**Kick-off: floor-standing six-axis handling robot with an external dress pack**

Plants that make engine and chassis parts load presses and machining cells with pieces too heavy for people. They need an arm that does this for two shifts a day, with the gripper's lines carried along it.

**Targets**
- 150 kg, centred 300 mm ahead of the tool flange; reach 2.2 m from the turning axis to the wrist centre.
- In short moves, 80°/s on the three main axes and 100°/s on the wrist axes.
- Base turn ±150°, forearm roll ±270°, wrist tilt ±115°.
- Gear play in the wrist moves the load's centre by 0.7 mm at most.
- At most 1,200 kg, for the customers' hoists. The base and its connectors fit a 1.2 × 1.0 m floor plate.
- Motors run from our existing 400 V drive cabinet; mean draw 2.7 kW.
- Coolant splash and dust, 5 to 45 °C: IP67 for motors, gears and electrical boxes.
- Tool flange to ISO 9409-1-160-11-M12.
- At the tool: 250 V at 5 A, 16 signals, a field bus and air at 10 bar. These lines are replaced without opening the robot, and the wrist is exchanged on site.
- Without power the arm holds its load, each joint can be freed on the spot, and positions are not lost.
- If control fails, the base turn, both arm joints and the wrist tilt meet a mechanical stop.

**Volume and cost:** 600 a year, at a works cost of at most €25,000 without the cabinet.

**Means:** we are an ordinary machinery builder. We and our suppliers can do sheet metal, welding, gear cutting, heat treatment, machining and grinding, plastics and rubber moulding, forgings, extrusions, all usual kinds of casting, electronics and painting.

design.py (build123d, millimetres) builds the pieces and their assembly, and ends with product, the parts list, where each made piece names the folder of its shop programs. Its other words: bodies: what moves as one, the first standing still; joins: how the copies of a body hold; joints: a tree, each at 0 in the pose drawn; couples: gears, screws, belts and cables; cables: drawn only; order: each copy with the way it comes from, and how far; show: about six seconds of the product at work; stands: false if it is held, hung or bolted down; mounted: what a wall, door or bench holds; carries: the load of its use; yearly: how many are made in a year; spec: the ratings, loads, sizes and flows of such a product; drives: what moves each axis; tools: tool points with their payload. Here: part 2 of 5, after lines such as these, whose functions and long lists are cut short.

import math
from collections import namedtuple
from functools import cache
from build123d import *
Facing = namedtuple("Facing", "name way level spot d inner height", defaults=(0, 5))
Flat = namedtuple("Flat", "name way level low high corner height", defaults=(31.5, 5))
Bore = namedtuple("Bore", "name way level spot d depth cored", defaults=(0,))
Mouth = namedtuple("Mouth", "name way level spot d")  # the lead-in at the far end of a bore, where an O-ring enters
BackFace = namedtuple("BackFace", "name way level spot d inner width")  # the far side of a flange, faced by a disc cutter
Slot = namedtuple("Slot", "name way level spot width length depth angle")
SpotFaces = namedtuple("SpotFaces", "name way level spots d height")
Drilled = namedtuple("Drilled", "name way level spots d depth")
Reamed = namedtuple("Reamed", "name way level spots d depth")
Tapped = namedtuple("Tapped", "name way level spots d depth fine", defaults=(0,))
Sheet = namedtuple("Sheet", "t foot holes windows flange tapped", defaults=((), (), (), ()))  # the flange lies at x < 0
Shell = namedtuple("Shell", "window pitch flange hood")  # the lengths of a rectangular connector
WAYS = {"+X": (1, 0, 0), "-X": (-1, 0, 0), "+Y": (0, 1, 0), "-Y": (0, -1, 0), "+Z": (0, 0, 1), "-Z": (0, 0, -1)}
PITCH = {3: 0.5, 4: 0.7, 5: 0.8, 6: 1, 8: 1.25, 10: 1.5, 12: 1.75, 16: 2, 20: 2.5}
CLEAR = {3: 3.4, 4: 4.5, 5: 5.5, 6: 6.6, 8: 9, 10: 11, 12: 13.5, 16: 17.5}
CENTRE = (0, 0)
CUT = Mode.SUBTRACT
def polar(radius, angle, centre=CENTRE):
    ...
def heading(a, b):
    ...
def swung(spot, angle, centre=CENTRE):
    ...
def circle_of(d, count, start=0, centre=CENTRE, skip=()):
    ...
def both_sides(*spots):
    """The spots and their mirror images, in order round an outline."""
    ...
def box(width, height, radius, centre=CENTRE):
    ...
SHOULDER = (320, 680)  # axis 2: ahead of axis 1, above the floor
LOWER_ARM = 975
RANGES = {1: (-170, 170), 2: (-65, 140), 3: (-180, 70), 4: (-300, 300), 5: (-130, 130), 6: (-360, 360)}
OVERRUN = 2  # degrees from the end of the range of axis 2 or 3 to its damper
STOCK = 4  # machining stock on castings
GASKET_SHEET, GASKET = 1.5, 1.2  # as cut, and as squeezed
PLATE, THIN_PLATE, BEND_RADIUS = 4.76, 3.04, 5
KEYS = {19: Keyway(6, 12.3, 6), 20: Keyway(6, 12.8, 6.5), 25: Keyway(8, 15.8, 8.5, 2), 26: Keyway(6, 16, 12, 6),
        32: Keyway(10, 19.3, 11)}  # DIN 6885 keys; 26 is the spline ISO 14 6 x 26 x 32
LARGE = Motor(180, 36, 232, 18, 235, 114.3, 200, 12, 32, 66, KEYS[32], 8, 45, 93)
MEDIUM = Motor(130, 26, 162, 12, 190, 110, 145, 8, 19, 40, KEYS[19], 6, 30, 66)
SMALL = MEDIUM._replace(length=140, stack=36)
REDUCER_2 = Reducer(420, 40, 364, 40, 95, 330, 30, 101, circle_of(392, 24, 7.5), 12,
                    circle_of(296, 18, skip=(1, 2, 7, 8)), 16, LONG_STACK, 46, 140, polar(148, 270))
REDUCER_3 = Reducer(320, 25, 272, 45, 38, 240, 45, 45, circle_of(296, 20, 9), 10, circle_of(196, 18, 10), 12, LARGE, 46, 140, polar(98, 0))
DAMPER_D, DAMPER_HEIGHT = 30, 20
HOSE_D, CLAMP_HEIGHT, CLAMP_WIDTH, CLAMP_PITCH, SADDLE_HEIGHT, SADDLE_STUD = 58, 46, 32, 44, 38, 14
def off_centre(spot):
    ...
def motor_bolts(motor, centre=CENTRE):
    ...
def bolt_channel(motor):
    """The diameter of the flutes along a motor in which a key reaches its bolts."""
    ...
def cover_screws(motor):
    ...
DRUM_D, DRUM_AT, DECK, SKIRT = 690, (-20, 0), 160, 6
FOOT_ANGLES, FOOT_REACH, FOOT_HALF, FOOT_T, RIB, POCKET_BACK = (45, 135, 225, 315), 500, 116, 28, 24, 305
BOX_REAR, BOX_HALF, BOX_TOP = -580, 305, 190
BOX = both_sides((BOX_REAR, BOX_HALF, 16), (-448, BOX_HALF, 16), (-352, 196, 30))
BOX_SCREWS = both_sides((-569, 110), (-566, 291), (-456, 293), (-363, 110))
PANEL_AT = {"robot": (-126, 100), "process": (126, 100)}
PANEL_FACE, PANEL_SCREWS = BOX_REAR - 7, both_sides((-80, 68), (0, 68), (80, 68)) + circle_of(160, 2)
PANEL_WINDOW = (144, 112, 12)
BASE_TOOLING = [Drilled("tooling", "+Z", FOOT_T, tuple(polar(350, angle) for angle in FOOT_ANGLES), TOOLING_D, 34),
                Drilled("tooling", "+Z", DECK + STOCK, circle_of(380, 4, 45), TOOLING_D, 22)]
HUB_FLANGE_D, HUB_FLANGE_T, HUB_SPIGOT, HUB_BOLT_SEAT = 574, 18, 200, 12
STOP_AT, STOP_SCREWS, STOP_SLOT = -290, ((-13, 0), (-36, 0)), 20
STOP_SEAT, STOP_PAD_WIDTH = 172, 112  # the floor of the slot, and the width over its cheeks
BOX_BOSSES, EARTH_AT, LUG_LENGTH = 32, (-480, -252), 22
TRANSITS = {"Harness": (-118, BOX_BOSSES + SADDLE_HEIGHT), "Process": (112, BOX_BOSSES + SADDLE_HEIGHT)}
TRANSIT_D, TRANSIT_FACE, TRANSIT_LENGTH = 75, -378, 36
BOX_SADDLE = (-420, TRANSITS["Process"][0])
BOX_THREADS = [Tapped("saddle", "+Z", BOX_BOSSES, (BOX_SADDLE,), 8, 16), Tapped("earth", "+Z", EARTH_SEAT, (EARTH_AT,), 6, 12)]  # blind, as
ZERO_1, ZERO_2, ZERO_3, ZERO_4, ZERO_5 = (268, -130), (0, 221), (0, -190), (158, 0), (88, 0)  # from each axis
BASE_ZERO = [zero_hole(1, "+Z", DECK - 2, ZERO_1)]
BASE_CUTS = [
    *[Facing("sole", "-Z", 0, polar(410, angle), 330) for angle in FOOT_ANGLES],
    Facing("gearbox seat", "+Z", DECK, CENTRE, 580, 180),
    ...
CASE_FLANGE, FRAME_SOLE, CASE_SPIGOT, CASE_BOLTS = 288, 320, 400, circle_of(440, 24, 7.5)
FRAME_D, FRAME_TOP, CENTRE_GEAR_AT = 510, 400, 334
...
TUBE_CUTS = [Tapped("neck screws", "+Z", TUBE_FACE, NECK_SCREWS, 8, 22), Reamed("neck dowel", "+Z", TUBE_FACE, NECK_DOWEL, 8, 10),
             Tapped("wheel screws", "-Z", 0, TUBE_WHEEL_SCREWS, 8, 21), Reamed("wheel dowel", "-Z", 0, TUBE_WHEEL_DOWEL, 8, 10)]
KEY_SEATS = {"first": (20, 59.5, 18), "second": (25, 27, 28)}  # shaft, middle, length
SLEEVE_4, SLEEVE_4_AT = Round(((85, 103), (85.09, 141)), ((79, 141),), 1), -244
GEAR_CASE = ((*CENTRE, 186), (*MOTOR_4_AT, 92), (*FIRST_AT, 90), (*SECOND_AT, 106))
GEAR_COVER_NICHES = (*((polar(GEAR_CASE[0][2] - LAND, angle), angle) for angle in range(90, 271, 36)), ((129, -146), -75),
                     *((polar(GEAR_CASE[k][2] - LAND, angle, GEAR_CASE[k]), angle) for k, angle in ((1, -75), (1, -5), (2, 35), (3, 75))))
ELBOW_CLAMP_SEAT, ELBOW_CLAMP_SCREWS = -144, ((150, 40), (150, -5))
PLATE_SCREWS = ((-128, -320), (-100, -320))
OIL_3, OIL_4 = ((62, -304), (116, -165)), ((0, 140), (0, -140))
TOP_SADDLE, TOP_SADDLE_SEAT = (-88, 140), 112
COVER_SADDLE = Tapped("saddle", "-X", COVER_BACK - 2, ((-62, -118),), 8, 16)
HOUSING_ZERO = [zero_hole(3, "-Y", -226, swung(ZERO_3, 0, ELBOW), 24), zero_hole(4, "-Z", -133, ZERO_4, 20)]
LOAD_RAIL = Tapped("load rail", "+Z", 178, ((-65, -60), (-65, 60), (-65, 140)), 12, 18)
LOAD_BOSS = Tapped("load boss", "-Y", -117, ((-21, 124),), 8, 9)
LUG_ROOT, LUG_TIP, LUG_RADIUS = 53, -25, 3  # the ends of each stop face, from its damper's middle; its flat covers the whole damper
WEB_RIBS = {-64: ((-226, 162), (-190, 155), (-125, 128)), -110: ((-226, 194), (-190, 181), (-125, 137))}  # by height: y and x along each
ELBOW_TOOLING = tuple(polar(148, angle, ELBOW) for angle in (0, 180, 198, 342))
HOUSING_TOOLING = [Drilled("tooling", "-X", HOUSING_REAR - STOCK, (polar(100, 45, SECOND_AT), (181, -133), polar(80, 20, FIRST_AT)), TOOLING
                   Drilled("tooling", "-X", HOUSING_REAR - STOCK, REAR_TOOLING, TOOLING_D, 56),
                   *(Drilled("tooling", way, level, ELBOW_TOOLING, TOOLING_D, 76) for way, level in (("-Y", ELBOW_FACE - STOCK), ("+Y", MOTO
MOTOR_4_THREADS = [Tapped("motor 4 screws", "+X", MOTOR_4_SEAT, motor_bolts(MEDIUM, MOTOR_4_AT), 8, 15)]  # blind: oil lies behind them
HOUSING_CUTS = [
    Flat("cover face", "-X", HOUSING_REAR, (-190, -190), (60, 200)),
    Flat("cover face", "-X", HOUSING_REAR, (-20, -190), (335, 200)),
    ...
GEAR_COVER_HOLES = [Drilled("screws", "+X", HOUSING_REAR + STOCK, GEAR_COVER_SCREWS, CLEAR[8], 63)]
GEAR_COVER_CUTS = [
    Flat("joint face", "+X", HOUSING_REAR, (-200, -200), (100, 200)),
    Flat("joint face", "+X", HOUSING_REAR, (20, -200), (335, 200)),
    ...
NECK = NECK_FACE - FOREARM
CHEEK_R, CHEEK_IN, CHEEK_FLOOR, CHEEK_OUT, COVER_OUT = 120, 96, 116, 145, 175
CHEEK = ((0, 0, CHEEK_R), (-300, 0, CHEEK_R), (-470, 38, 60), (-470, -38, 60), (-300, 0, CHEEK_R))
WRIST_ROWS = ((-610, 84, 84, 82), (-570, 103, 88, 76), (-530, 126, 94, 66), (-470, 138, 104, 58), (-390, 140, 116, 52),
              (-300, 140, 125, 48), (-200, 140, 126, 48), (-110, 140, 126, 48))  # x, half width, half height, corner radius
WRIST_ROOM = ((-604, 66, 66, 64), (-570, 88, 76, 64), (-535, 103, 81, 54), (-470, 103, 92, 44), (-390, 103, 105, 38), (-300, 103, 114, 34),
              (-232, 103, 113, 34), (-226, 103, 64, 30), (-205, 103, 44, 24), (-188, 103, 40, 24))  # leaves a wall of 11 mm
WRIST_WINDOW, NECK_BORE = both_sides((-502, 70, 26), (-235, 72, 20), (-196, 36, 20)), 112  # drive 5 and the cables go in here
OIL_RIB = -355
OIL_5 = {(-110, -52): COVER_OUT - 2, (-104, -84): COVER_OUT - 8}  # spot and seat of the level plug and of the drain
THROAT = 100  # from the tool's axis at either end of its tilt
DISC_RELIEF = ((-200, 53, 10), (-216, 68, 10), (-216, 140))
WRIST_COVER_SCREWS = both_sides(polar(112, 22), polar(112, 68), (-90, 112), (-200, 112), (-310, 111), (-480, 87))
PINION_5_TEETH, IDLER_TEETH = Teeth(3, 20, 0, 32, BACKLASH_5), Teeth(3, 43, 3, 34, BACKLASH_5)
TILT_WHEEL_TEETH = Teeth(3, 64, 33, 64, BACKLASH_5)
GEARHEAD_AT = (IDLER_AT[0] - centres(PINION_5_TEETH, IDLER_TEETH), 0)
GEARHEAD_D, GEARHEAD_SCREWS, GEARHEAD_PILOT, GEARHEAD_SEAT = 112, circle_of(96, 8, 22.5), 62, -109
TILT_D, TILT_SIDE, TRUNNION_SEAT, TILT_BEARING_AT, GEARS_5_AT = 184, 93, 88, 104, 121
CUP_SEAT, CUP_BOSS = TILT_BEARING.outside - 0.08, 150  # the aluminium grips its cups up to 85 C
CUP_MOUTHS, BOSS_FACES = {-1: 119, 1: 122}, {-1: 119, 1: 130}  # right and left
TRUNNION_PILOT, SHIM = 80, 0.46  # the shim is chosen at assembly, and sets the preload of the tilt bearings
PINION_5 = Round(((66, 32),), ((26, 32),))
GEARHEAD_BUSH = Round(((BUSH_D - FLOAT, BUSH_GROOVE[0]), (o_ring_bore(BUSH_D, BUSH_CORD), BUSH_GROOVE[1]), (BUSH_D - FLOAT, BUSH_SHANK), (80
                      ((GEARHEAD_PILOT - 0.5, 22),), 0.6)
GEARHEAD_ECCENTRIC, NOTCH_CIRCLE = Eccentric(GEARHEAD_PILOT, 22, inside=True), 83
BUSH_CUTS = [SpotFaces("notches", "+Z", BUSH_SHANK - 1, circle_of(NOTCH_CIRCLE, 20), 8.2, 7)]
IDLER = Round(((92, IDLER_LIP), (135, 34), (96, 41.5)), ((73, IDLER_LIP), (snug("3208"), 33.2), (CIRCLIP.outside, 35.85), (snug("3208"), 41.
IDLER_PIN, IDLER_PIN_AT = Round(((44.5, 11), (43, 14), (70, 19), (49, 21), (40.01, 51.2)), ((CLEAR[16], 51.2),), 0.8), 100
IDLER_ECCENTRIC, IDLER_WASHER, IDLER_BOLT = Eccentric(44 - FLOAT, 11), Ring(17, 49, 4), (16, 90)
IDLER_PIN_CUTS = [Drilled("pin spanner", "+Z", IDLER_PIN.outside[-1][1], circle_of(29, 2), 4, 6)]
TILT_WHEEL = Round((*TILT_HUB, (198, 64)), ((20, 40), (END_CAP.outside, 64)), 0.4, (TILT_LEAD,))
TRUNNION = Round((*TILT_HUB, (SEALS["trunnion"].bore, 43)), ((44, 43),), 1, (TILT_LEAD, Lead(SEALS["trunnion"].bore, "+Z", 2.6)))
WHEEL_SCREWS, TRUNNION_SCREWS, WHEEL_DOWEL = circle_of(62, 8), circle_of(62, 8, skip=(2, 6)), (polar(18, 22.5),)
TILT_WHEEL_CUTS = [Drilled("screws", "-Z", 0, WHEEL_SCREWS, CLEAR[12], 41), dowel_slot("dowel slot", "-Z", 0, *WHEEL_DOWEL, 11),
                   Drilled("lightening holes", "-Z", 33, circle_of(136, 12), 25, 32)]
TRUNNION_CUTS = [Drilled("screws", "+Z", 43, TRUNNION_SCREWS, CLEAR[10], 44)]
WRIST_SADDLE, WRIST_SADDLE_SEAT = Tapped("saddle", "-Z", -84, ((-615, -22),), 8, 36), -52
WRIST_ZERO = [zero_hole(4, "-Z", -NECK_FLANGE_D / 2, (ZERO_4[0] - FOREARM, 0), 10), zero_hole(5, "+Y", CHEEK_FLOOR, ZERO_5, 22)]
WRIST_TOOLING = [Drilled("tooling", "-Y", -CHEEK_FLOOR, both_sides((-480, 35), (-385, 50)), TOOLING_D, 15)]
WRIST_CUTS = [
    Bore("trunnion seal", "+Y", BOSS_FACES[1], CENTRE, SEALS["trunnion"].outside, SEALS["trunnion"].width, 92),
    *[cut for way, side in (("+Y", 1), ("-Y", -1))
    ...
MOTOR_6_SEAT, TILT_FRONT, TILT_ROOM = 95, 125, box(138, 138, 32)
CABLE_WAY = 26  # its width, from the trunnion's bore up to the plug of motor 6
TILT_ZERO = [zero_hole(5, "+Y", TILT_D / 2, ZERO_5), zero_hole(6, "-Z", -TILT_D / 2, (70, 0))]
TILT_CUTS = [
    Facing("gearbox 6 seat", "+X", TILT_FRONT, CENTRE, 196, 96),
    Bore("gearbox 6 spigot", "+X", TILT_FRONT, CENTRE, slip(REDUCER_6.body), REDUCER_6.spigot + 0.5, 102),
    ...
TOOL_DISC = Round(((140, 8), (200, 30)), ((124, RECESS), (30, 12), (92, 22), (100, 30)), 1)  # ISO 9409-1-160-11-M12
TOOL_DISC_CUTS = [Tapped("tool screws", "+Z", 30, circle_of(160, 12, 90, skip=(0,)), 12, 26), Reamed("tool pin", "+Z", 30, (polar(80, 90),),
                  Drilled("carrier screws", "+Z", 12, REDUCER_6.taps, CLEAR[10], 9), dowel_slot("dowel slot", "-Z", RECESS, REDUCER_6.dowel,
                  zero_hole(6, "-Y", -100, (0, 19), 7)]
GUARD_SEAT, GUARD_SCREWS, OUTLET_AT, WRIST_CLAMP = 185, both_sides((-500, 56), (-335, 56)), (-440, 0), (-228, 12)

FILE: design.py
def wrist_cover_cuts(side):
    out, inward = ("+Y", "-Y") if side > 0 else ("-Y", "+Y")
    cuts = [Flat("joint face", inward, side * CHEEK_OUT, (-545, -135), (135, 135)),
            Drilled("screws", inward, side * CHEEK_OUT, WRIST_COVER_SCREWS, CLEAR[6], 8),
            SpotFaces("screw seats", out, side * (CHEEK_OUT + 7), WRIST_COVER_SCREWS, 12, 14)]
    if side > 0:
        return cuts + [SpotFaces("guard seats", out, GUARD_SEAT, GUARD_SCREWS, 28, 5), Tapped("guard", out, GUARD_SEAT, GUARD_SCREWS, 8, 18)]
    return cuts + [cut for spot, seat in OIL_5.items()
                   for cut in (SpotFaces("oil plug seat", out, -seat, (spot,), 22, COVER_OUT + 2 - seat), Tapped("oil plug", out, -seat, (spot,), 12, 16, 1.5))]


# ---------------------------------------------------------------- plates and dress brackets
def holes(d, *spots):
    return tuple((d, spot) for spot in spots)


def pair(centre, angle):
    return circle_of(CLAMP_PITCH, 2, angle, centre)


SIZE_10B, SIZE_24B = Shell(68, 83, 93, 73), Shell(112, 130, 140, 120)  # rectangular connectors, EN 175301-801
SHELL_WIDTH, SHELL_WINDOW = 43, 36


def socket_screws(shell):
    return both_sides((-16, shell.pitch / 2), (16, shell.pitch / 2))


def socket_sheet(foot, fixings, socket, rounds, flange=(), shell=SIZE_10B, turn=0, hood=()):
    return Sheet(PLATE, foot, fixings + holes(20.3, *rounds), ([swung(c, turn, socket) for c in box(SHELL_WINDOW, shell.window, 3)],), flange,
                 tuple((4, 0.7, swung(s, turn, socket)) for s in socket_screws(shell) + hood))


PANEL_SOCKET, PANEL_ROUNDS = (-25, 0), ((35, 25), (35, -25))
POWER_SOCKET_AT, POWER_ROUNDS = (0, 24), ((5, -26), (45, -26))
BASE_COVER = Sheet(THIN_PLATE, both_sides((-597, BOX_HALF + 2, 6), (-447, BOX_HALF + 2, 16), (-350, 197, 30)), holes(CLEAR[6], *BOX_SCREWS))
PANEL = socket_sheet(box(180, 156, 6), holes(CLEAR[6], *PANEL_SCREWS), PANEL_SOCKET, PANEL_ROUNDS)
POWER_PANEL = socket_sheet(PANEL.foot, holes(CLEAR[6], *PANEL_SCREWS), POWER_SOCKET_AT, POWER_ROUNDS, shell=SIZE_24B, turn=90)
BOARD_COVER = Sheet(THIN_PLATE, box(220, 120, 12), holes(CLEAR[6], *BOARD_COVER_SCREWS) + holes(CLEAR[3], *BRAKE_HOLES) + holes(12.3, *BUTTONS))
BUTTON_GUARD = Sheet(THIN_PLATE, box(164, 40, 8), holes(CLEAR[3], *BRAKE_HOLES) + holes(18.8, *BUTTONS))  # the buttons lie 6 mm behind its face
TRUNNION_SHIM = Sheet(SHIM, tuple((*s, 30) for s in circle_of(83, 8)), holes(CLEAR[10], *TRUNNION_SCREWS) + holes(TRUNNION.bore[0][0], CENTRE),
                      (box(CABLE_WAY + 2, TRUNNION_PILOT / 2, 2, (0, -TRUNNION_PILOT / 3)),))  # open over the cable way, so that no edge meets the cables
FORK_SADDLE = (-38, 662)
FORK_BRACKET = Sheet(PLATE, ((-60, 640, 8), (0, 632, 20), (126, 506, 12), (156, 521, 12), (84, 625, 20), (96, 650, 12), (168, 650, 8), (168, 690, 8), (-60, 696, 8)),
                     holes(CLEAR[8], *FORK_SCREWS, FORK_SADDLE) + holes(14, (90, 670)))
POST_AT, POST_CLAMP = (-367, 365), (-82, 109)
POST = Sheet(PLATE, ((0, -14), (109, -14, 5), (109, 16, 8), (16, 150, 8), (0, 150)),
             holes(CLEAR[8], *((x - POST_AT[0], z - POST_AT[1]) for x, z in POST_SCREWS), *pair(POST_CLAMP, 90)),
             (((20, 18, 4), (82, 18, 4), (20, 108, 4)), box(18, 110, 6, (-38, 68))), ((0, 150), (-100, 150, 6), (-100, 60, 6), (-70, 45, 6), (-70, -14, 6), (0, -14)))
LOW_CLAMP_PLATE = Sheet(PLATE, ((-78, 195, 6), (24, 195, 8), (24, 87, 17), (60, 87, 17), (60, 293, 17), (24, 293, 17), (24, 240, 8), (-34, 240, 8), (-34, 298, 17), (-78, 298, 17)),
                        holes(CLEAR[8], *LOW_CLAMP_SCREWS, *pair(LOW_CLAMP, 0)))
HIGH_CLAMP_PLATE = Sheet(PLATE, ((-96, 680, 6), (-66, 634, 12), (-34, 634, 12), (-20, 672, 6), (6, 672, 6), (16, 641, 14), (48, 641, 14), (48, 675, 14), (14, 688, 6), (14, 714, 6), (-96, 714, 6)),
                         holes(CLEAR[8], *HIGH_CLAMP_SCREWS, *pair(HIGH_CLAMP, 0)))
ELBOW_BRACKET_AT, ELBOW_CLAMP = (150, 79), (-24, 30)
ELBOW_BRACKET = Sheet(PLATE, ((0, -70), (12, -70, 4), (48, -14, 8), (108, -14, 6), (108, 14, 6), (52, 14, 8), (30, 68, 10), (0, 68)),
                      holes(CLEAR[8], *((ELBOW_BRACKET_AT[1] - z, 0) for x, z in ELBOW_CLAMP_SCREWS), *pair(ELBOW_CLAMP, 90)),
                      flange=((0, 68), (-42, 68, 6), (-42, -10, 6), (-18, -70, 6), (0, -70)))
CONNECTION_AT, CONNECTION_SOCKET, CONNECTION_ROUNDS = (2, -378), (-60, 0), ((-120, 25), (-120, -25))
ELBOW_SADDLE, LINES_SADDLE = (188, 34), (232, 45)  # of the harness and of the tool's lines
REAR_HOOD_SCREWS = both_sides((-18, 57), (18, 57))
CONNECTION_PLATE = socket_sheet(((0, -78), (14, -78, 4), (24, -52, 6), (112, -40, 8), (122, -5, 8), (252, 22, 8), (252, 78, 8), (0, 78)),
                                holes(CLEAR[8], *((CONNECTION_AT[0] - x, z - CONNECTION_AT[1]) for x, z in PLATE_SCREWS), ELBOW_SADDLE, LINES_SADDLE),
                                CONNECTION_SOCKET, CONNECTION_ROUNDS, ((0, 78), (-165, 78, 6), (-165, -78, 6), (0, -78)), hood=REAR_HOOD_SCREWS)
GUARD_SADDLE = (-300, 12)
WRIST_GUARD = Sheet(PLATE, both_sides((-529, 110, 12), (-498, 110, 10), (-485, 94, 8), (-470, 110, 10), (-440, 110, 10), (-425, 94, 8), (-410, 110, 10),
                                      (-375, 110, 14), (-305, 48, 20), (-196, 48, 10)),
                    holes(CLEAR[8], *GUARD_SCREWS, *pair(WRIST_CLAMP, 90), GUARD_SADDLE), (box(110, 76, 14, (-420, 0)),))


# ---------------------------------------------------------------- sketches and features
def point(way, level, spot=CENTRE):
    k = "XYZ".index(way[-1])
    return (*spot[:k], level, *spot[k:])


def plane(way, level, spot=CENTRE):
    return Plane(point(way, level, spot), x_dir=(0, 1, 0) if way[1] == "X" else (1, 0, 0), z_dir=WAYS[way])


def on(way, level, spot=CENTRE, turn=0):
    return plane(way, level, spot).location * Rot(0, 0, turn)


def across(axis, level):
    """The sketch plane whose two coordinates are those of a spot."""
    return plane({"X": "+X", "Y": "-Y", "Z": "+Z"}[axis], level)


def chain(arcs):
    """A face bounded by arcs (three points) or corners (one point), with straight lines between them."""
    edges = []
    for here, after in zip(arcs, arcs[1:] + arcs[:1]):
        if len(here) == 3:
            edges.append(Edge.make_three_point_arc(*here))
        if (Vector(here[-1]) - Vector(after[0])).length > 1e-6:
            edges.append(Edge.make_line(here[-1], after[0]))
    return Face(Wire(edges))


def outline(corners, grow=0):
    """A polygon of corners (u, v) or (u, v, radius), anticlockwise, grown all round."""
    spots, arcs = [Vector(*c[:2]) for c in corners], []
    for k, corner in enumerate(corners):
        a, b = (spots[k] - spots[k - 1]).normalized(), (spots[(k + 1) % len(spots)] - spots[k]).normalized()
        tip = spots[k] + Vector(a.Y + b.Y, -a.X - b.X) * (grow / (1 + a.dot(b)))
        if len(corner) == 2:
            arcs.append((tip,))
            continue
        half = math.acos(a.dot(b)) / 2
        radius = max(corner[2] + math.copysign(1, a.cross(b).Z) * grow, 2)
        run = radius * math.tan(half)
        arcs.append((tip - a * run, tip + (b - a).normalized() * (radius / math.cos(half) - radius), tip + b * run))
    return chain(arcs)


def belt(circles, grow=0):
    """The outline of a belt laid anticlockwise round circles (u, v, radius)."""
    normals = [heading(a, b) - math.degrees(math.acos((a[2] - b[2]) / math.dist(a[:2], b[:2]))) for a, b in zip(circles, circles[1:] + circles[:1])]
    return chain([tuple(polar(c[2] + grow, normals[k - 1] + part * ((normals[k] - normals[k - 1]) % 360), c) for part in (0, 0.5, 1))
                  for k, c in enumerate(circles)])


def prism(axis, sketch, start, end, mode=Mode.ADD):
    extrude(across(axis, start) * sketch, end - start, dir=WAYS["+" + axis], mode=mode)


def lofted(axis, rows, mode=Mode.ADD, ruled=True):
    loft([across(axis, level) * sketch for level, sketch in rows], ruled=ruled, mode=mode)


def spun(profile):
    """A solid about Z from a closed profile of (diameter, z) or (diameter, z, corner radius)."""
    return Solid.revolve(Plane.XZ * outline([(d / 2, *rest) for d, *rest in profile]), 360, Axis.Z)


def turned(axis, profile, spots=(CENTRE,), mode=Mode.ADD):
    add([on("+" + axis, 0, spot) * spun(profile) for spot in spots], mode=mode)


def boss(axis, d, start, end, spots=(CENTRE,), mode=Mode.ADD, tip=None):
    turned(axis, [(0, start), (d, start), (tip or d, end), (0, end)], spots, mode)


def tube(bore, outside, start, end, mode=Mode.ADD):
    turned("Z", [(bore, start), (outside, start), (outside, end), (bore, end)], mode=mode)


def pitch_of(cut):
    return cut.fine or PITCH[cut.d]


def pilot_of(cut):
    """Diameter and full depth of the hole that is drilled for a feature."""
    if isinstance(cut, Tapped):
        return round(cut.d - pitch_of(cut) + 0.01, 1), cut.depth + 2 * pitch_of(cut)
    if isinstance(cut, Reamed):
        return cut.d - (0.2 if cut.d < 13 else 0.5), cut.depth + 1
    return cut.d, cut.depth


def slot_ends(cut):
    return circle_of(cut.length - cut.width, 2, cut.angle, cut.spot)


LEAD_IN, DRILL_POINT = 0.8, 0.3
MOUTH, LEAD_SLOPE = 1, math.tan(math.radians(30))  # lead-ins for O-rings and lips


def machine(cuts):
    """Takes faces, bores and holes out of the part that is being built."""
    tools = []
    for cut in cuts:
        if isinstance(cut, Flat):
            (u0, v0), (u1, v1) = cut.low, cut.high
            sketch = outline(box(u1 - u0, v1 - v0, cut.corner, ((u0 + u1) / 2, (v0 + v1) / 2)))
            tools.append(Solid.extrude(across(cut.way[1], cut.level) * sketch, Vector(WAYS[cut.way]) * cut.height))
            continue
        if isinstance(cut, Slot):
            sketch = belt([(*end, cut.width / 2) for end in slot_ends(cut)])
            tools.append(Solid.extrude(across(cut.way[1], cut.level) * sketch, Vector(WAYS[cut.way]) * -cut.depth))
            continue
        if isinstance(cut, Facing):
            profile = [(cut.inner, 0), (cut.d, 0), (cut.d, cut.height), (cut.inner, cut.height)]
        elif isinstance(cut, BackFace):
            profile = [(cut.inner, -cut.width), (cut.d, -cut.width), (cut.d, 0), (cut.inner, 0)]
        elif isinstance(cut, SpotFaces):
            profile = [(0, 0), (cut.d, 0), (cut.d, cut.height), (0, cut.height)]
        elif isinstance(cut, Mouth):
            profile = [(0, 0), (cut.d + 2 * MOUTH, 0), (cut.d - 2 * MOUTH, 2 * MOUTH / LEAD_SLOPE), (0, 2 * MOUTH / LEAD_SLOPE)]
        elif isinstance(cut, Bore):
            profile = [(0, -cut.depth), (cut.d, -cut.depth), (cut.d, -LEAD_IN), (cut.d + 2 * LEAD_IN, 0), (0, 0)]
        else:
            d, depth = pilot_of(cut)
            mouth = [(d, 0)] if d == cut.d else [(d, -cut.depth), (cut.d, -cut.depth), (cut.d, 0)]
            profile = [(0, -depth - DRILL_POINT * d), (d, -depth), *mouth, (0, 0)]
        tools += [on(cut.way, cut.level, spot) * spun(profile) for spot in (cut.spots if "spots" in cut._fields else [cut.spot])]
    add(tools, mode=CUT)


def contour(steps, side, size, leads=()):
    """(diameter, z) along the outside (side 1) or the bore (side -1) of a round piece, with every edge chamfered."""
    points, start, cones = [], 0, {(lead.d, lead.end): (lead.drop, lead.drop / LEAD_SLOPE) for lead in leads}
    for k, (d, end) in enumerate(steps):
        before, after = (min(size, side * (d - steps[n][0]) / 2) if 0 <= n < len(steps) else size for n in (k - 1, k + 1))
        (before, run_in), (after, run_out) = cones.get((d, "-Z"), (before, before)), cones.get((d, "+Z"), (after, after))
        points += [(d - 2 * side * before, start), (d, start + run_in)] if before > 0.1 else [(d, start)]
        points += [(d, end - run_out), (d - 2 * side * after, end)] if after > 0.1 else [(d, end)]
        start = end
    return [p for k, p in enumerate(points) if k == 0 or math.dist(p, points[k - 1]) > 1e-6]


def blank(shape):
    inside = contour(shape.bore, -1, shape.chamfer) or [(0, 0), (0, shape.outside[-1][1])]
    turned("Z", contour(shape.outside, 1, shape.chamfer, shape.leads) + inside[::-1])


def hobbed(teeth):
    """Cuts 20 degree involute teeth with the root that a hob leaves; a gap lies on +X."""
    m, angle = teeth.module, math.radians(20)
    radius, tip = m * teeth.count / 2, 0.2 * m
    deep, half = 1.25 * m - tip, math.pi * m / 4 + teeth.backlash / 2

    def rolled(depth, side, slope):
        reach = depth / math.tan(slope)
        return math.hypot(radius - depth, reach), math.degrees(math.atan2(reach, radius - depth) - (reach - side) / radius)

    def involute(r):
        pressure = math.acos(radius * math.cos(angle) / r)
        return r, math.degrees(half / radius + math.tan(pressure) - pressure - math.tan(angle) + angle)

    land = half - deep * math.tan(angle) - tip / math.cos(angle)
    root = [rolled(deep + tip * math.sin(s), land + tip * math.cos(s), s) for s in map(math.radians, (90, 60, 40, 27, 20))]
    flank = [root[-1], *(involute(root[-1][0] + (radius + m - root[-1][0]) * part) for part in (0.2, 0.45, 0.7, 1))]
    edges, step = [], 360 / teeth.count
    for k in range(teeth.count):
        rising = [Vector(polar(r, k * step + a)) for r, a in root + flank[1:]]
        falling = [Vector(polar(r, (k + 1) * step - a)) for r, a in (root + flank[1:])[::-1]]
        edges += [Edge.make_spline(rising), Edge.make_line(rising[-1], falling[0]), Edge.make_spline(falling),
                  Edge.make_line(falling[-1], polar(root[0][0], (k + 1) * step + root[0][1]))]
    tube(2 * radius - 2.6 * m, 2 * radius + 4 * m, teeth.start, teeth.end, CUT)
    prism("Z", Face(Wire(edges), [Wire.make_circle(radius - 1.3 * m)]), teeth.start, teeth.end)


def key_angles(key):
    return range(0, 360, 360 // key.count)


def keyway(key, start, end, mode=CUT):
    for angle in key_angles(key):
        prism("Z", outline([swung(corner, angle) for corner in both_sides((key.seat, key.width / 2), (key.top, key.width / 2))]), start, end, mode)


def key_shape(width, middle, length):
    return belt(((0, middle - (length - width) / 2, width / 2), (0, middle + (length - width) / 2, width / 2)))


def key_seat(shaft, middle, length):
    key = KEYS[shaft]
    for angle in key_angles(key):
        extrude(Rot(0, 0, angle) * (across("X", key.seat) * key_shape(key.width, middle, length)), key.top - key.seat, dir=polar(1, angle), mode=CUT)


# ---------------------------------------------------------------- castings
@cache
def base_casting():
    with BuildPart() as room:
        turned("Z", [(0, 0), (DRUM_D - 26, 0), (DRUM_D - 36, 122, 12), (0, 122)], [DRUM_AT])
        turned("Z", [(0, 100), (500, 100), (484, DECK - 16, 10), (0, DECK - 16)])
        for angle in FOOT_ANGLES:
            prism("Z", outline([swung(c, angle) for c in box(200, 2 * FOOT_HALF - 14, 24, (POCKET_BACK + 87, 0))]), -1, 130, CUT)
        prism("Z", outline(box(120, 190, 20, (322, 0))), -1, 130, CUT)
    with BuildPart() as foot:
        sole = both_sides((POCKET_BACK - 8, FOOT_HALF, 6), (FOOT_REACH - 22, FOOT_HALF - 4, 34), (FOOT_REACH, 36, 120))
        lofted("Z", [(-STOCK, outline(sole)), (FOOT_T - 5, outline(sole, -1)), (FOOT_T, outline(sole, -5))])
        for side in (-1, 1):
            rib = lambda reach: outline(box(reach - 290, RIB, 10, ((reach + 290) / 2, side * (FOOT_HALF - 8 - RIB / 2))))
            lofted("Z", [(FOOT_T - 8, rib(440)), (42, rib(414)), (128, rib(378)), (146, rib(362)), (154, rib(335))])
    with BuildPart() as base:
        turned("Z", [(0, SKIRT), (DRUM_D, SKIRT), (DRUM_D - 12, DECK - 2, 16), (0, DECK - 2)], [DRUM_AT])
        boss("Z", HUB_FLANGE_D + 4, DECK - 6, DECK + STOCK, tip=HUB_FLANGE_D + 2)
        add([Rot(0, 0, angle) * foot.part for angle in FOOT_ANGLES])
        lofted("Z", [(SKIRT, outline(BOX, 2)), (BOX_TOP - GASKET + STOCK, outline(BOX, -1))])
        prism("Z", outline(box(90, 384, 10, (-325, 0))), SKIRT, 150)  # joins box and drum
        prism("X", outline(box(448, 168, 8, (0, 100))), PANEL_FACE + GASKET - STOCK, BOX_REAR + 6)
        prism("Z", outline(box(66, STOP_PAD_WIDTH, 8, (-324, 0))), 140, STOP_SEAT + STOP_SLOT)  # pad of the stop block
        for side in (-1, 1):
            boss("Z", 34, SKIRT, BOX_TOP - 22, [(-404, side * 254)], tip=28)  # stiffening post
        add(room.part, mode=CUT)
        lofted("Z", [(16, outline(BOX, -12)), (150, outline(BOX, -13)), (168, outline(BOX, -22)), (200, outline(BOX, -22))], CUT)
        boss("X", TRANSIT_D + 24, -360, TRANSIT_FACE, TRANSITS.values(), tip=TRANSIT_D + 20)
        boss("X", TRANSIT_D, TRANSIT_FACE, -290, TRANSITS.values(), CUT)
        for spot in PANEL_AT.values():
            prism("X", outline(box(*PANEL_WINDOW, spot)), BOX_REAR - 10, BOX_REAR + 30, CUT)
        for angle in FOOT_ANGLES:
            pocket = [swung(c, angle) for c in box(120, 2 * (FOOT_HALF - RIB) - 14, 16, (POCKET_BACK + 60, 0))]
            lofted("Z", [(FOOT_T, outline(pocket, -8)), (FOOT_T + 8, outline(pocket)), (DECK + 10, outline(pocket, 3))], CUT)
        lofted("Z", [(36, outline(box(120, 124, 16, (340, 0)))), (DECK + 10, outline(box(120, 170, 16, (335, 0))))], CUT)  # front recess
        boss("Z", HUB_SPIGOT - 2 * STOCK, 130, 170, mode=CUT)
        boss("Z", 32, 12, BOX_BOSSES, (BOX_SADDLE, EARTH_AT), tip=28)
    return base.part


def stop_face(spot, seat, limit, centre, inner, outer):
    """Two ends of the face that a damper of the lower arm meets, as seen from the neighbouring link."""
    return [swung((math.copysign(abs(seat) + DAMPER_HEIGHT, seat), spot + reach), limit + math.copysign(OVERRUN, limit), centre) for reach in (inner, outer)]


@cache
def frame_casting():
    # height, rear, front, right, left, corner radius
    rows = ((345, 70, 290, -135, 120, 60), (400, 82, 385, -95, 112, 55), (465, 88, 455, -42, 88, 45), (540, 92, 508, -25, 55, 30), (640, 96, 535, -24, 30, 22))
    section = lambda x0, x1, y0, y1, r: outline(box(x1 - x0, y1 - y0, r, ((x0 + x1) / 2, (y0 + y1) / 2)))
    with BuildPart() as room:
        lofted("Z", [(z, section(*row)) for z, *row in ((345, 88, 250, -114, 103, 43), (400, 99, 356, -73, 94, 38), (465, 105, 433, -22, 70, 28), (540, 109, 489, -8, 37, 13))], ruled=False)
        turned("Y", [(0, -90), (GEARBOX_2_RELIEF + 2 * COLUMN_WALL + 4, -90), (GEARBOX_2_RELIEF + 2 * COLUMN_WALL + 4, -24), (GEARBOX_2_RELIEF, -5), (0, -5)], [SHOULDER], CUT)
        boss("Z", 2 * FRAME_D, 340, 359, mode=CUT)
    with BuildPart() as frame:
        lofted("Z", [(z, section(*row)) for z, *row in rows], ruled=False)
        add(room.part, mode=CUT)
        prism("X", outline(FRONT_PRINT), 330, 460, CUT)  # the core rests in this hole
        boss("X", REAR_PRINT[0], 70, 125, REAR_PRINT[1:], CUT)  # and in this one
        boss("Y", GEARBOX_2_RELIEF, -70, SHOULDER_FACE + 3, [SHOULDER], CUT)
        turned("Z", [(0, FRAME_SOLE - STOCK), (484, FRAME_SOLE - STOCK), (486, 335), (FRAME_D, 335, 4), (FRAME_D - 2, 360, 8), (446, 362, 10),
                     (436, 375, 8), (384, 375, 10), (372, 386, 8), (0, 386)])
        shelf = ((*STOP_PIN_AT, 40), (150, 40, 40), (130, -150, 46), (284, -166, 36))
        lofted("Z", [(338, belt((*shelf[:3], (215, -110, 36)))), (364, belt(shelf)), (382, belt(shelf)), (389, belt(shelf, -7))])
        turned("Z", [(0, STOP_SOCKET.level - 3), (74, STOP_SOCKET.level - 3), (74, 380), (56, 382), (40, 424, 8), (0, 424)], [STOP_PIN_AT])
        turned("Y", [(0, SHOULDER_FACE - STOCK), (424, SHOULDER_FACE - STOCK), (428, SHOULDER_FACE + 2), (SHOULDER_D, SHOULDER_FACE + 2, 6),
                     (SHOULDER_D, 8, 20), (262, MOTOR_2_SEAT - 3, 8), (244, MOTOR_2_SEAT - 3), (240, MOTOR_2_SEAT + STOCK), (0, MOTOR_2_SEAT + STOCK)], [SHOULDER])
        boss("Y", 40, 42, MOTOR_2_SEAT + STOCK, OIL_2 + FORK_SCREWS, tip=30)
        turned("Z", [(0, 340), (190, 340), (238, 364), (234, FRAME_TOP + STOCK), (0, FRAME_TOP + STOCK)], [MOTOR_1_AT])
        boss("Z", 156, 380, FRAME_TOP + STOCK, tip=150)
        front = stop_face(DAMPERS_2[1], DAMPER_2_SEAT, -RANGES[2][1], SHOULDER, 16, -18)
        prism("Y", outline([(240, 370), (325, 370, 6), *front, (285, front[1][1], 10)]), DAMPERS_2[0] - 17, DAMPERS_2[0] + 22)
        rear = stop_face(DAMPERS_2[1], -DAMPER_2_SEAT, -RANGES[2][0], SHOULDER, -18, 18)
        prism("Y", outline([(-12, 355), (112, 355), *rear, (12, rear[1][1] - 12, 10)]), DAMPERS_2[0] - 19, DAMPERS_2[0] + 17)
        boss("Y", 32, -190, FRAME_SADDLE.level, FRAME_SADDLE.spots, tip=30)
        prism("Y", outline(box(80, 42, 8, (-267, 364))), POST_FACE - 27, POST_FACE + STOCK)
        prism("Y", outline(box(220, 120, 12, BOARD_BOX)), BOARD_FLOOR - 20, BOARD_FACE - GASKET + STOCK)
        prism("Y", outline(box(200, 46, 8, (BOARD_BOX[0], 373))), BOARD_FLOOR - 16, BOARD_FACE - 8)
        prism("Y", outline(box(186, 86, 8, BOARD_BOX)), BOARD_FLOOR, BOARD_FACE + 10, CUT)
        turned("Z", [(0, 310), (CASE_SPIGOT - 2 * STOCK, 310), (CASE_SPIGOT - 2 * STOCK, 331), (360, 348, 10), (290, 364, 10), (108, 364), (108, 410), (0, 410)], mode=CUT)
        turned("Z", [(0, 325), (78, 325), (80, 366), (LARGE.pilot - 2 * STOCK, 380), (LARGE.pilot - 2 * STOCK, 410), (0, 410)], [MOTOR_1_AT], CUT)
        cored = REDUCER_2.body - 2 * STOCK
        turned("Y", [(0, -50), (cored, -50), (cored, 18, 6), (250, 60, 12), (LARGE.pilot - 2 * STOCK, 62), (LARGE.pilot - 2 * STOCK, 110), (0, 110)], [SHOULDER], CUT)
    return frame.part


@cache
def lower_arm_casting():
    def section(half, inner, outer, radius, grow=0):
        return outline(((-half + 6, outer, radius), (half - 6, outer, radius), (half, inner, 18), (-half, inner, 18)), grow)

    rim, head = HUB_FACE + RECESS + STOCK, HEAD_FACE + RECESS + STOCK
    with BuildPart() as arm:
        lofted("Z", [(z, section(*row)) for z, *row in ARM_ROWS], ruled=False)
        for side in (-1, 1):
            boss("X", 42, side * 130, side * DAMPER_2_SEAT, [DAMPERS_2], tip=36)
            boss("X", 42, side * 76, side * DAMPER_3_SEAT, [DAMPERS_3], tip=36)
        boss("Y", ELBOW_D + 14, HEAD_FACE + 2, -220, [HEAD], CUT)
        turned("Y", [(0, HUB_FACE - 5), (250, HUB_FACE - 5), (256, HUB_FACE + 3), (320, HUB_FACE + 3), (322, rim), (HUB_D, rim), (HUB_D - 2, HUB_FACE - HUB_T - 2, 6),
                     (262, HUB_FACE - HUB_T - 2, 4), (240, -307, 16), (0, -307)])
        turned("Y", [(0, HEAD_FACE - 28), (140, HEAD_FACE - 28, 10), (156, HEAD_FACE + 3), (230, HEAD_FACE + 3), (232, head), (268, head), (267, -316, 10),
                     (236, HIGH_CLAMP_SEAT, 10), (170, HIGH_CLAMP_SEAT, 4), (160, -336, 4), (0, -336)], [HEAD])
        boss("Y", 36, -296, LOW_CLAMP_SEAT - STOCK, LOW_CLAMP_SCREWS, tip=28)
        boss("Y", 36, -326, HIGH_CLAMP_SEAT - STOCK, HIGH_CLAMP_SCREWS, tip=28)
        lofted("X", [(108, outline(box(70, 74, 14, EYE_AT))), (130, outline(box(56, 60, 10, EYE_AT)))])  # lifting pad
        boss("X", 36, EYE_SEAT, 131, [EYE_AT], CUT, tip=40)
        lofted("Y", [(-334, outline(NECK_PAD, 2)), (NECK_PAD_FACE, outline(NECK_PAD))])
        boss("Y", 32, -158, ARM_ZERO[0].level, [ZERO_2], tip=26)
        lofted("Z", [(min(max(z, 34), 762), section(*row, -ARM_WALL)) for z, *row in ARM_ROWS[:-1]], CUT, ruled=False)
        turned("Y", [(0, -158), (234, -158, 8), (216, -293, 8), (0, -293)], mode=CUT)
        boss("Y", 36, -326, ARM_SADDLE.level, ARM_SADDLE.spots, tip=30)
        boss("Y", 28, -328, ARM_EARTH.level + 2, ARM_EARTH.spots, tip=22)
        add(HUB_SADDLE_TURN * on(*HUB_SADDLE[1:3], HUB_SADDLE.spots[0]) * spun([(0, -24), (22, -24), (32, -10), (28, 0), (0, 0)]))
        boss("X", ARM_INLET[0], -150, -80, ARM_INLET[1:], CUT)
        fillet(arm.edges(Select.NEW).sort_by(SortBy.LENGTH)[-2:], LIP_RADIUS)
        prism("Y", outline(ARM_OUTLET), -262, -200, CUT)
        fillet(arm.edges(Select.NEW), LIP_RADIUS)
    return arm.part

@cache
def housing_casting():
    with BuildPart() as room:  # round the tube
        lofted("X", [(x, belt(((0, 0, radius), (-138, -38, radius - 104)))) for x, radius in ((-70, 127), (-60, 134), (46, 124), (56, 115))])
        turned("X", [(0, 20), (46, 20, 12), (46, 112, 16), (0, 112)], [(-168, -42)])
        prism("X", outline(box(42, 74, 10, (-77, 107))), -40, 50)
        prism("X", outline(box(400, 80, 5, (0, -130))), -90, 80, CUT)
    with BuildPart() as housing:
        turned("X", [(0, -150), (366, -150), (362, -132, 20), (300, -70, 120), (270, 90, 200), (264, HOUSING_FRONT + STOCK, 8), (0, HOUSING_FRONT + STOCK)])
        turned("X", [(0, -150), (130, -150), (82, -78, 20), (0, -78)], [SECOND_AT])
        turned("Y", [(0, ELBOW_FACE - STOCK), (322, ELBOW_FACE - STOCK), (324, ELBOW_FACE + 2), (ELBOW_D, ELBOW_FACE + 2, 4), (ELBOW_D, -200, 30),
                     (274, MOTOR_3_SEAT + STOCK, 8), (0, MOTOR_3_SEAT + STOCK)], [ELBOW])
        boss("X", 200, HOUSING_REAR + 1, -180, [(ELBOW_FACE, ELBOW[1])], CUT)  # lets it lie on its cover face
        reach = DAMPERS_3[1] - LOWER_ARM
        lug = [*stop_face(reach, DAMPER_3_SEAT, RANGES[3][1], ELBOW, LUG_ROOT, LUG_TIP), *stop_face(reach, -DAMPER_3_SEAT, RANGES[3][0], ELBOW, LUG_TIP, LUG_ROOT)]
        prism("Y", outline([(*c, LUG_RADIUS) for c in lug]), DAMPERS_3[0] - 15, -218)
        lofted("Y", [(-228, outline([(-120, -120, 20), (*polar(160, 5, ELBOW), 20), (*lug[1], 12), (*lug[2], 12), (-60, -50, 30)], -2)),
                     (-102, outline([(-130, -130, 20), (112, -180, 20), (124, -110, 12), (105, 30, 12), (-100, 60, 30)]))])  # web from elbow to barrel
        lofted("Z", [(70, outline(box(76, 210, 16, (-72, 20)))), (160, outline(box(44, 250, 12, (-65, 40)))), (LOAD_RAIL.level, outline(box(42, 248, 12, (-65, 40))))])
        prism("X", outline(box(66, 96, 10, (-77, 108))), -70, TOP_SADDLE_SEAT)
        boss("Y", 30, -106, LOAD_BOSS.level, LOAD_BOSS.spots, tip=26)
        for z, run in WEB_RIBS.items():
            lofted("Y", [(y, outline(box(16, 14, 5, (x, z)))) for y, x in run])
        prism("Y", outline(box(84, 40, 14, (-112, -316))), -208, MOTOR_3_SEAT + STOCK)  # lug for the connection plate
        boss("Y", 26, -200, MOTOR_3_SEAT + STOCK - 0.5, ELBOW_TOOLING, tip=20)
        prism("Y", belt(((*swung(ZERO_3, 0, ELBOW), 13), (*polar(150, 270, ELBOW), 22))), HOUSING_ZERO[0].level, -204)  # lug for the calibration gauge
        boss("Y", 36, -115, ELBOW_CLAMP_SEAT - STOCK, ELBOW_CLAMP_SCREWS, tip=26)
        prism("X", outline(box(200, 140, 30, (MOTOR_4_AT[0] + 31, MOTOR_4_AT[1]))), -155, 120, CUT)  # room for motor 4
        prism("Y", outline(box(190, 192, 30, (0, -201))), MOTOR_3_SEAT + STOCK, 200, CUT)  # room for motor 3
        lofted("X", [(HOUSING_REAR - STOCK, belt(GEAR_CASE)), (MOTOR_4_SEAT - 1, belt(GEAR_CASE, -0.5)), (MOTOR_4_SEAT + STOCK, belt(GEAR_CASE, -5))])
        turned("X", [(0, -180), (284, -180), (280, CHAMBER_FLOOR, 3), (REAR_CORE, CHAMBER_FLOOR), (REAR_CORE, -62), (166, 56), (166, 104), (210, 104), (210, TUBE_SEAL_AT),
                     (NOSE_CORE, TUBE_SEAL_AT), (NOSE_CORE, 180), (0, 180)], mode=CUT)
        turned("X", [(0, -180), (74, -180), (70, CHAMBER_FLOOR, 3), (0, CHAMBER_FLOOR)], [SECOND_AT], CUT)
        boss("X", MEDIUM.pilot - 2 * STOCK, -180, -130, [MOTOR_4_AT], CUT)
        add(room.part, mode=CUT)
        cored = REDUCER_3.body - 2 * STOCK
        turned("Y", [(0, -260), (cored, -260), (cored, -168, 8), (236, -137, 14), (200, -136, 5), (180, -121, 8), (LARGE.pilot - 2 * STOCK, -121),
                     (LARGE.pilot - 2 * STOCK, -95), (0, -95)], [ELBOW], CUT)
        boss("Y", 34, -110, -138, motor_bolts(LARGE, ELBOW), tip=28)
    return housing.part


def hollowed(skin, room):
    with BuildPart() as casting:
        add(skin)
        add(room, mode=CUT)
    return casting.part


@cache
def gear_cover_shapes():
    """The outside of the cover, and the room in it."""
    joint, hubs = HOUSING_REAR + STOCK, ((FIRST_AT, 62), (SECOND_AT, 68), (CENTRE, 130))
    with BuildPart() as skin:
        lofted("X", [(joint, belt(GEAR_CASE)), (COVER_BACK + 16, belt(GEAR_CASE, -2)), (COVER_BACK + 5, belt(GEAR_CASE, -7)), (COVER_BACK, belt(GEAR_CASE, -17))])
        for spot, d in hubs:
            boss("X", d, COVER_BACK + 1, COVER_BACK - 2, [spot], tip=d - 6)
        boss("X", 28, COVER_BACK + 1, COVER_BACK - 4, OIL_4 + COVER_SADDLE.spots, tip=24)
        for spot, angle in GEAR_COVER_NICHES:
            niche = ((*spot, 8), (*polar(20, angle, spot), 8))
            lofted("X", [(HOUSING_REAR - 58, belt(niche)), (COVER_BACK - 1, belt(niche, 1))], CUT)
    with BuildPart() as room:
        lofted("X", [(joint, belt(GEAR_CASE, -20)), (COVER_BACK + 15, belt(GEAR_CASE, -26)), (COVER_BACK + 10, belt(GEAR_CASE, -31))])
        for spot, d in hubs:
            boss("X", d, COVER_BACK + 5, COVER_BOSSES - 1, [spot], CUT, tip=d - 4)
        boss("X", 24, COVER_BACK + 5, COVER_BACK + 24, COVER_SADDLE.spots, CUT, tip=18)
        boss("X", 90, COVER_BACK - 20, COVER_BOSSES, tip=94)
    return skin.part, room.part


@cache
def wrist_casting():
    flank = [swung((reach, THROAT), RANGES[5][1]) for reach in (THROAT * math.tan(math.radians(RANGES[5][1] - 90)), 145)]
    with BuildPart() as wrist:
        lofted("X", [(x, outline(box(2 * w, 2 * h, r))) for x, w, h, r in WRIST_ROWS], ruled=False)
        turned("X", [(0, NECK - STOCK), (NECK_FLANGE_D, NECK - STOCK), (NECK_FLANGE_D, NECK + NECK_FLANGE + 2, 3), (166, NECK + NECK_FLANGE + 2, 5),
                     (166, -590), (160, -570), (0, -570)])
        for side in (-1, 1):
            lofted("Y", [(side * CHEEK_IN, belt(CHEEK, -7)), (side * (CHEEK_IN + 7), belt(CHEEK, -1)), (side * (CHEEK_OUT - GASKET + STOCK), belt(CHEEK))])
        prism("Y", outline([(*flank[0], 20), *both_sides((*flank[1], 10), *DISC_RELIEF, (140, 140))]), -CHEEK_IN, CHEEK_IN, CUT)
        for turn in (0, 180):  # the tool disc passes here
            prism("X", outline([swung(c, turn) for c in ((-95, 92), (95, 92), (112, 136), (-112, 136))]), DISC_RELIEF[-1][0], -100, CUT)
        lofted("X", [(x, outline(box(2 * w, 2 * h, r))) for x, w, h, r in WRIST_ROOM], CUT)
        turned("X", [(0, NECK - 10), (NECK_BORE, NECK - 10), (NECK_BORE, NECK + 24), (140, NECK + 70, 20), (140, -575), (0, -575)], mode=CUT)
        boss("Z", 30, -72, WRIST_SADDLE_SEAT, WRIST_SADDLE.spots, tip=28)
        prism("Y", belt(((0, 0, 103), (-250, 0, 98))), -CHEEK_FLOOR, -CHEEK_OUT - 10, CUT)  # gear chamber
        prism("Y", outline(both_sides((-508, 58, 30), (-362, 80, 20))), -CHEEK_FLOOR, -CHEEK_OUT - 10, CUT)
        prism("Y", belt(CHEEK, -18), CHEEK_FLOOR, CHEEK_OUT + 10, CUT)  # cable chamber
        prism("Y", outline(WRIST_WINDOW), 60, CHEEK_OUT, CUT)
        boss("Y", GEARHEAD_D + 3, -106, -CHEEK_IN + STOCK, [GEARHEAD_AT], tip=GEARHEAD_D)
        for side, face in BOSS_FACES.items():
            boss("Y", CUP_BOSS + 4, side * (CHEEK_FLOOR - 2), side * (face + STOCK), tip=CUP_BOSS)
        boss("Y", GEARHEAD_PILOT, -125, -85, [GEARHEAD_AT], CUT)
        boss("Y", 92, -CHEEK_OUT, CHEEK_OUT, mode=CUT)
    return wrist.part


@cache
def tilt_casting():
    with BuildPart() as tilt:
        turned("X", [(0, 38), (TILT_D, 38, 6), (TILT_D, 98), (TILT_D - 4, 100), (TILT_D, 102), (TILT_D, TILT_FRONT + STOCK), (0, TILT_FRONT + STOCK)])
        for side in (-1, 1):
            ear = ((0, 0, 56), (52, 0, 44))
            lofted("Y", [(side * 60, belt(ear, 4)), (side * 86, belt(ear)), (side * 90, belt(ear, -4))])
            boss("Y", 108, side * 80, side * (TILT_SIDE + STOCK), tip=102)
        prism("X", outline(TILT_ROOM), -70, MOTOR_6_SEAT - STOCK, CUT)
        boss("X", SMALL.pilot - 2 * STOCK, 80, 135, mode=CUT)
        prism("Y", belt(((0, 0, CABLE_WAY / 2), (0, 70, CABLE_WAY / 2))), 55, 100, CUT)  # cable way
    return tilt.part


def finished(casting, cuts):
    with BuildPart() as piece:
        add(casting)
        machine(cuts)
    return piece.part


PAD_SEATS = [Plane(point("Y", 0, swung((130, side * THROAT), side * RANGES[5][1])), x_dir=(0, 1, 0), z_dir=point("Y", 0, swung((0, -side), side * RANGES[5][1])))
             for side in (-1, 1)]
PAD_THREAD = Tapped("damper", "+Z", 0, (CENTRE,), 6, 10)


def make_base():
    return finished(base_casting(), BASE_TOOLING + BASE_CUTS + BOX_THREADS + BASE_ZERO)


def make_frame():
    return finished(frame_casting(), [*FRAME_TOOLING, *FRAME_CUTS, BOARD_THREADS, DISC_THREAD, *FRAME_ZERO])


def make_lower_arm():
    with BuildPart() as arm:
        add(lower_arm_casting())
        machine([*ARM_TOOLING, *LOWER_ARM_CUTS, ARM_SADDLE, ARM_EARTH, *ARM_ZERO])
        with Locations(HUB_SADDLE_TURN):
            machine([HUB_SADDLE])
    return arm.part


def make_arm_housing():
    return finished(housing_casting(), HOUSING_TOOLING + HOUSING_CUTS + MOTOR_4_THREADS + HOUSING_ZERO + [LOAD_BOSS])


def make_gear_cover():
    return finished(hollowed(*gear_cover_shapes()), GEAR_COVER_HOLES + GEAR_COVER_CUTS)


def make_wrist_housing():
    d, depth = pilot_of(PAD_THREAD)
    hole = spun([(0, -depth), (d, -depth), (d, -PAD_THREAD.depth), (PAD_THREAD.d, -PAD_THREAD.depth), (PAD_THREAD.d, 1), (0, 1)])
    with BuildPart() as wrist:
        add(wrist_casting())
        machine([*WRIST_TOOLING, *WRIST_CUTS, WRIST_SADDLE, *WRIST_ZERO])
        add([seat * hole for seat in PAD_SEATS], mode=CUT)
    return wrist.part


def make_tilt_housing():
    return finished(tilt_casting(), TILT_CUTS + TILT_ZERO)


@cache
def wrist_cover_shapes(side):
    """A domed cover: over the gears on the right (side -1), over the cables on the left (side 1)."""
    joint, crease = CHEEK_OUT - STOCK, -212
    slope = lambda lift, step=0: outline([(x, side * (y + lift)) for x, y in (
        (crease + 1, COVER_OUT), (crease, COVER_OUT - step), (-540, COVER_OUT - 13), (-540, 200), (130, 200), (130, COVER_OUT))])
    with BuildPart() as ribs:
        for start, end, nose in ((-476, -237, 5), (-82, 58, 18)):
            rib = both_sides((start, 20, 5), (end, 20, nose))
            lofted("Y", [(side * 160, outline(rib, 2)), (side * 180, outline(rib, -2))])
        prism("Z", slope(2.5), -130, 130, CUT)
    with BuildPart() as room:
        lofted("Y", [(side * joint, belt(CHEEK, -17)), (side * 155, belt(CHEEK, -18)), (side * 170, belt(CHEEK, -56))])
        prism("Z", slope(-7), -130, 130, CUT)
        if side < 0:
            lofted("Y", [(-joint, outline(box(10, 260, 3, (OIL_RIB, 0)))), (-172, outline(box(12, 260, 3, (OIL_RIB, 0))))], CUT)  # this rib keeps the oil in
            for spot, seat in OIL_5.items():
                boss("Y", 22, 11 - seat, -172, [spot], CUT, tip=26)
        else:
            boss("Y", 22, 158, 172, GUARD_SCREWS, CUT, tip=26)
            lofted("Y", [(150, outline(box(104, 64, 24, OUTLET_AT))), (190, outline(box(100, 60, 22, OUTLET_AT)))])
    with BuildPart() as skin:
        lofted("Y", [(side * joint, belt(CHEEK)), (side * 154, belt(CHEEK, -1)), (side * 159, belt(CHEEK, -7)), (side * 177, belt(CHEEK, -54))])
        prism("Z", slope(0, 2), -130, 130, CUT)
        add(ribs.part)
        if side > 0:
            boss("Y", 26, 156, GUARD_SEAT + 3, GUARD_SCREWS, tip=22)
    return skin.part, room.part


def make_wrist_gear_cover():
    return finished(hollowed(*wrist_cover_shapes(-1)), wrist_cover_cuts(-1))


def make_wrist_cable_cover():
    return finished(hollowed(*wrist_cover_shapes(1)), wrist_cover_cuts(1))


def octagon(motor, grow=0):
    half, cut = motor.side / 2, motor.side / 2 - motor.corner
    return outline(both_sides((-half, cut, 5), (-cut, half, 5), (cut, half, 5), (half, cut, 5)), grow)


COVER_GRIP = 7  # under the heads of a motor cover's screws
COVER_PAD = box(90, 70, 10)  # on the large covers


def motor_cover_cuts(motor):
    return [Facing("joint face", "-Z", 0, CENTRE, motor.side * 1.25, motor.side - 50),
            Drilled("screws", "-Z", 0, cover_screws(motor), CLEAR[5], COVER_GRIP + 1),
            SpotFaces("screw seats", "+Z", COVER_GRIP, cover_screws(motor), 12, 3)]


def cover_pad(motor, wall=0):
    if motor.side == LARGE.side:
        lofted("Z", [(motor.cover - wall + rise, outline(COVER_PAD, -wall - rise)) for rise in (0, 1.5)])


@cache
def motor_cover_shapes(motor):
    """The wall follows the motor's bolt channels, so the rim bears on the motor all the way round."""
    channel = bolt_channel(motor)
    with BuildPart() as room:
        lofted("Z", [(-2, octagon(motor, -5)), (motor.cover - 10, octagon(motor, -7)), (motor.cover - 4, octagon(motor, -13))])
        boss("Z", 24, -3, motor.cover, cover_screws(motor), CUT, tip=28)
        boss("Z", channel + 10, -3, motor.cover, motor_bolts(motor), CUT, tip=channel + 13)
        cover_pad(motor, 4)
    with BuildPart() as skin:
        lofted("Z", [(-2, octagon(motor)), (motor.cover - 8, octagon(motor, -2)), (motor.cover, octagon(motor, -10))])
        boss("Z", channel, -3, motor.cover + 1, motor_bolts(motor), CUT, tip=channel + 4)
        cover_pad(motor)
        for spot in cover_screws(motor):
            niche = ((*spot, 7), (1.3 * spot[0], 1.3 * spot[1], 7))
            lofted("Z", [(COVER_GRIP + 1.5, belt(niche)), (motor.cover + 1, belt(niche, 1.5))], CUT)
    return skin.part, room.part


def make_large_motor_cover():
    return finished(hollowed(*motor_cover_shapes(LARGE)), motor_cover_cuts(LARGE))


def make_small_motor_cover():
    return finished(hollowed(*motor_cover_shapes(SMALL)), motor_cover_cuts(SMALL))


# ---------------------------------------------------------------- turned pieces and gears
def round_piece(shape, teeth=None, cuts=(), keyed=False, seat=None, eccentric=None):
    with BuildPart() as piece:
        blank(shape)
        if cuts:
            machine(cuts)
        if keyed:
            keyway(KEYS[shape.bore[0][0]], 0, shape.bore[-1][1])
        if seat:
            key_seat(*seat)
        if eccentric:
            d, length, inside = eccentric
            low, high = (0, d) if inside else (d, d + 2)
            turned("Z", [(low, 0), (high, 0), (high, length), (low, length)], [off_centre(CENTRE)], CUT)
        if teeth:
            hobbed(teeth)
    return piece.part


def make_centre_gear():
    return round_piece(CENTRE_GEAR, CENTRE_TEETH, CENTRE_GEAR_CUTS)


def make_pinion_1():
    return round_piece(PINION_1, PINION_1_TEETH, keyed=True)


def make_pinion_4():
    return round_piece(PINION_4, PINION_4_TEETH, keyed=True)


def make_pinion_5():
    return round_piece(PINION_5, PINION_5_TEETH, keyed=True)


def make_first_shaft():
    return round_piece(FIRST_SHAFT, FIRST_SHAFT_TEETH, seat=KEY_SEATS["first"])


def make_first_wheel():
    return round_piece(FIRST_WHEEL, FIRST_WHEEL_TEETH, keyed=True)


def make_second_shaft():
    return round_piece(SECOND_SHAFT, SECOND_SHAFT_TEETH, seat=KEY_SEATS["second"])


def make_second_wheel():
    return round_piece(SECOND_WHEEL, SECOND_WHEEL_TEETH, keyed=True)


def make_tube_wheel():
    return round_piece(TUBE_WHEEL, TUBE_WHEEL_TEETH, TUBE_WHEEL_CUTS)


def make_arm_tube():
    return round_piece(ARM_TUBE, cuts=TUBE_CUTS)


def make_idler():
    return round_piece(IDLER, IDLER_TEETH)


def make_idler_pin():
    return round_piece(IDLER_PIN, cuts=IDLER_PIN_CUTS, eccentric=IDLER_ECCENTRIC)


def make_gearhead_bush():
    return round_piece(GEARHEAD_BUSH, cuts=BUSH_CUTS, eccentric=GEARHEAD_ECCENTRIC)


def make_tilt_wheel():
    return round_piece(TILT_WHEEL, TILT_WHEEL_TEETH, TILT_WHEEL_CUTS)


def make_trunnion():
    return round_piece(TRUNNION, cuts=TRUNNION_CUTS)


def make_tool_disc():
    return round_piece(TOOL_DISC, cuts=TOOL_DISC_CUTS)


def make_base_sleeve():
    return round_piece(SLEEVE_1)


def make_tube_sleeve():
    return round_piece(SLEEVE_4)
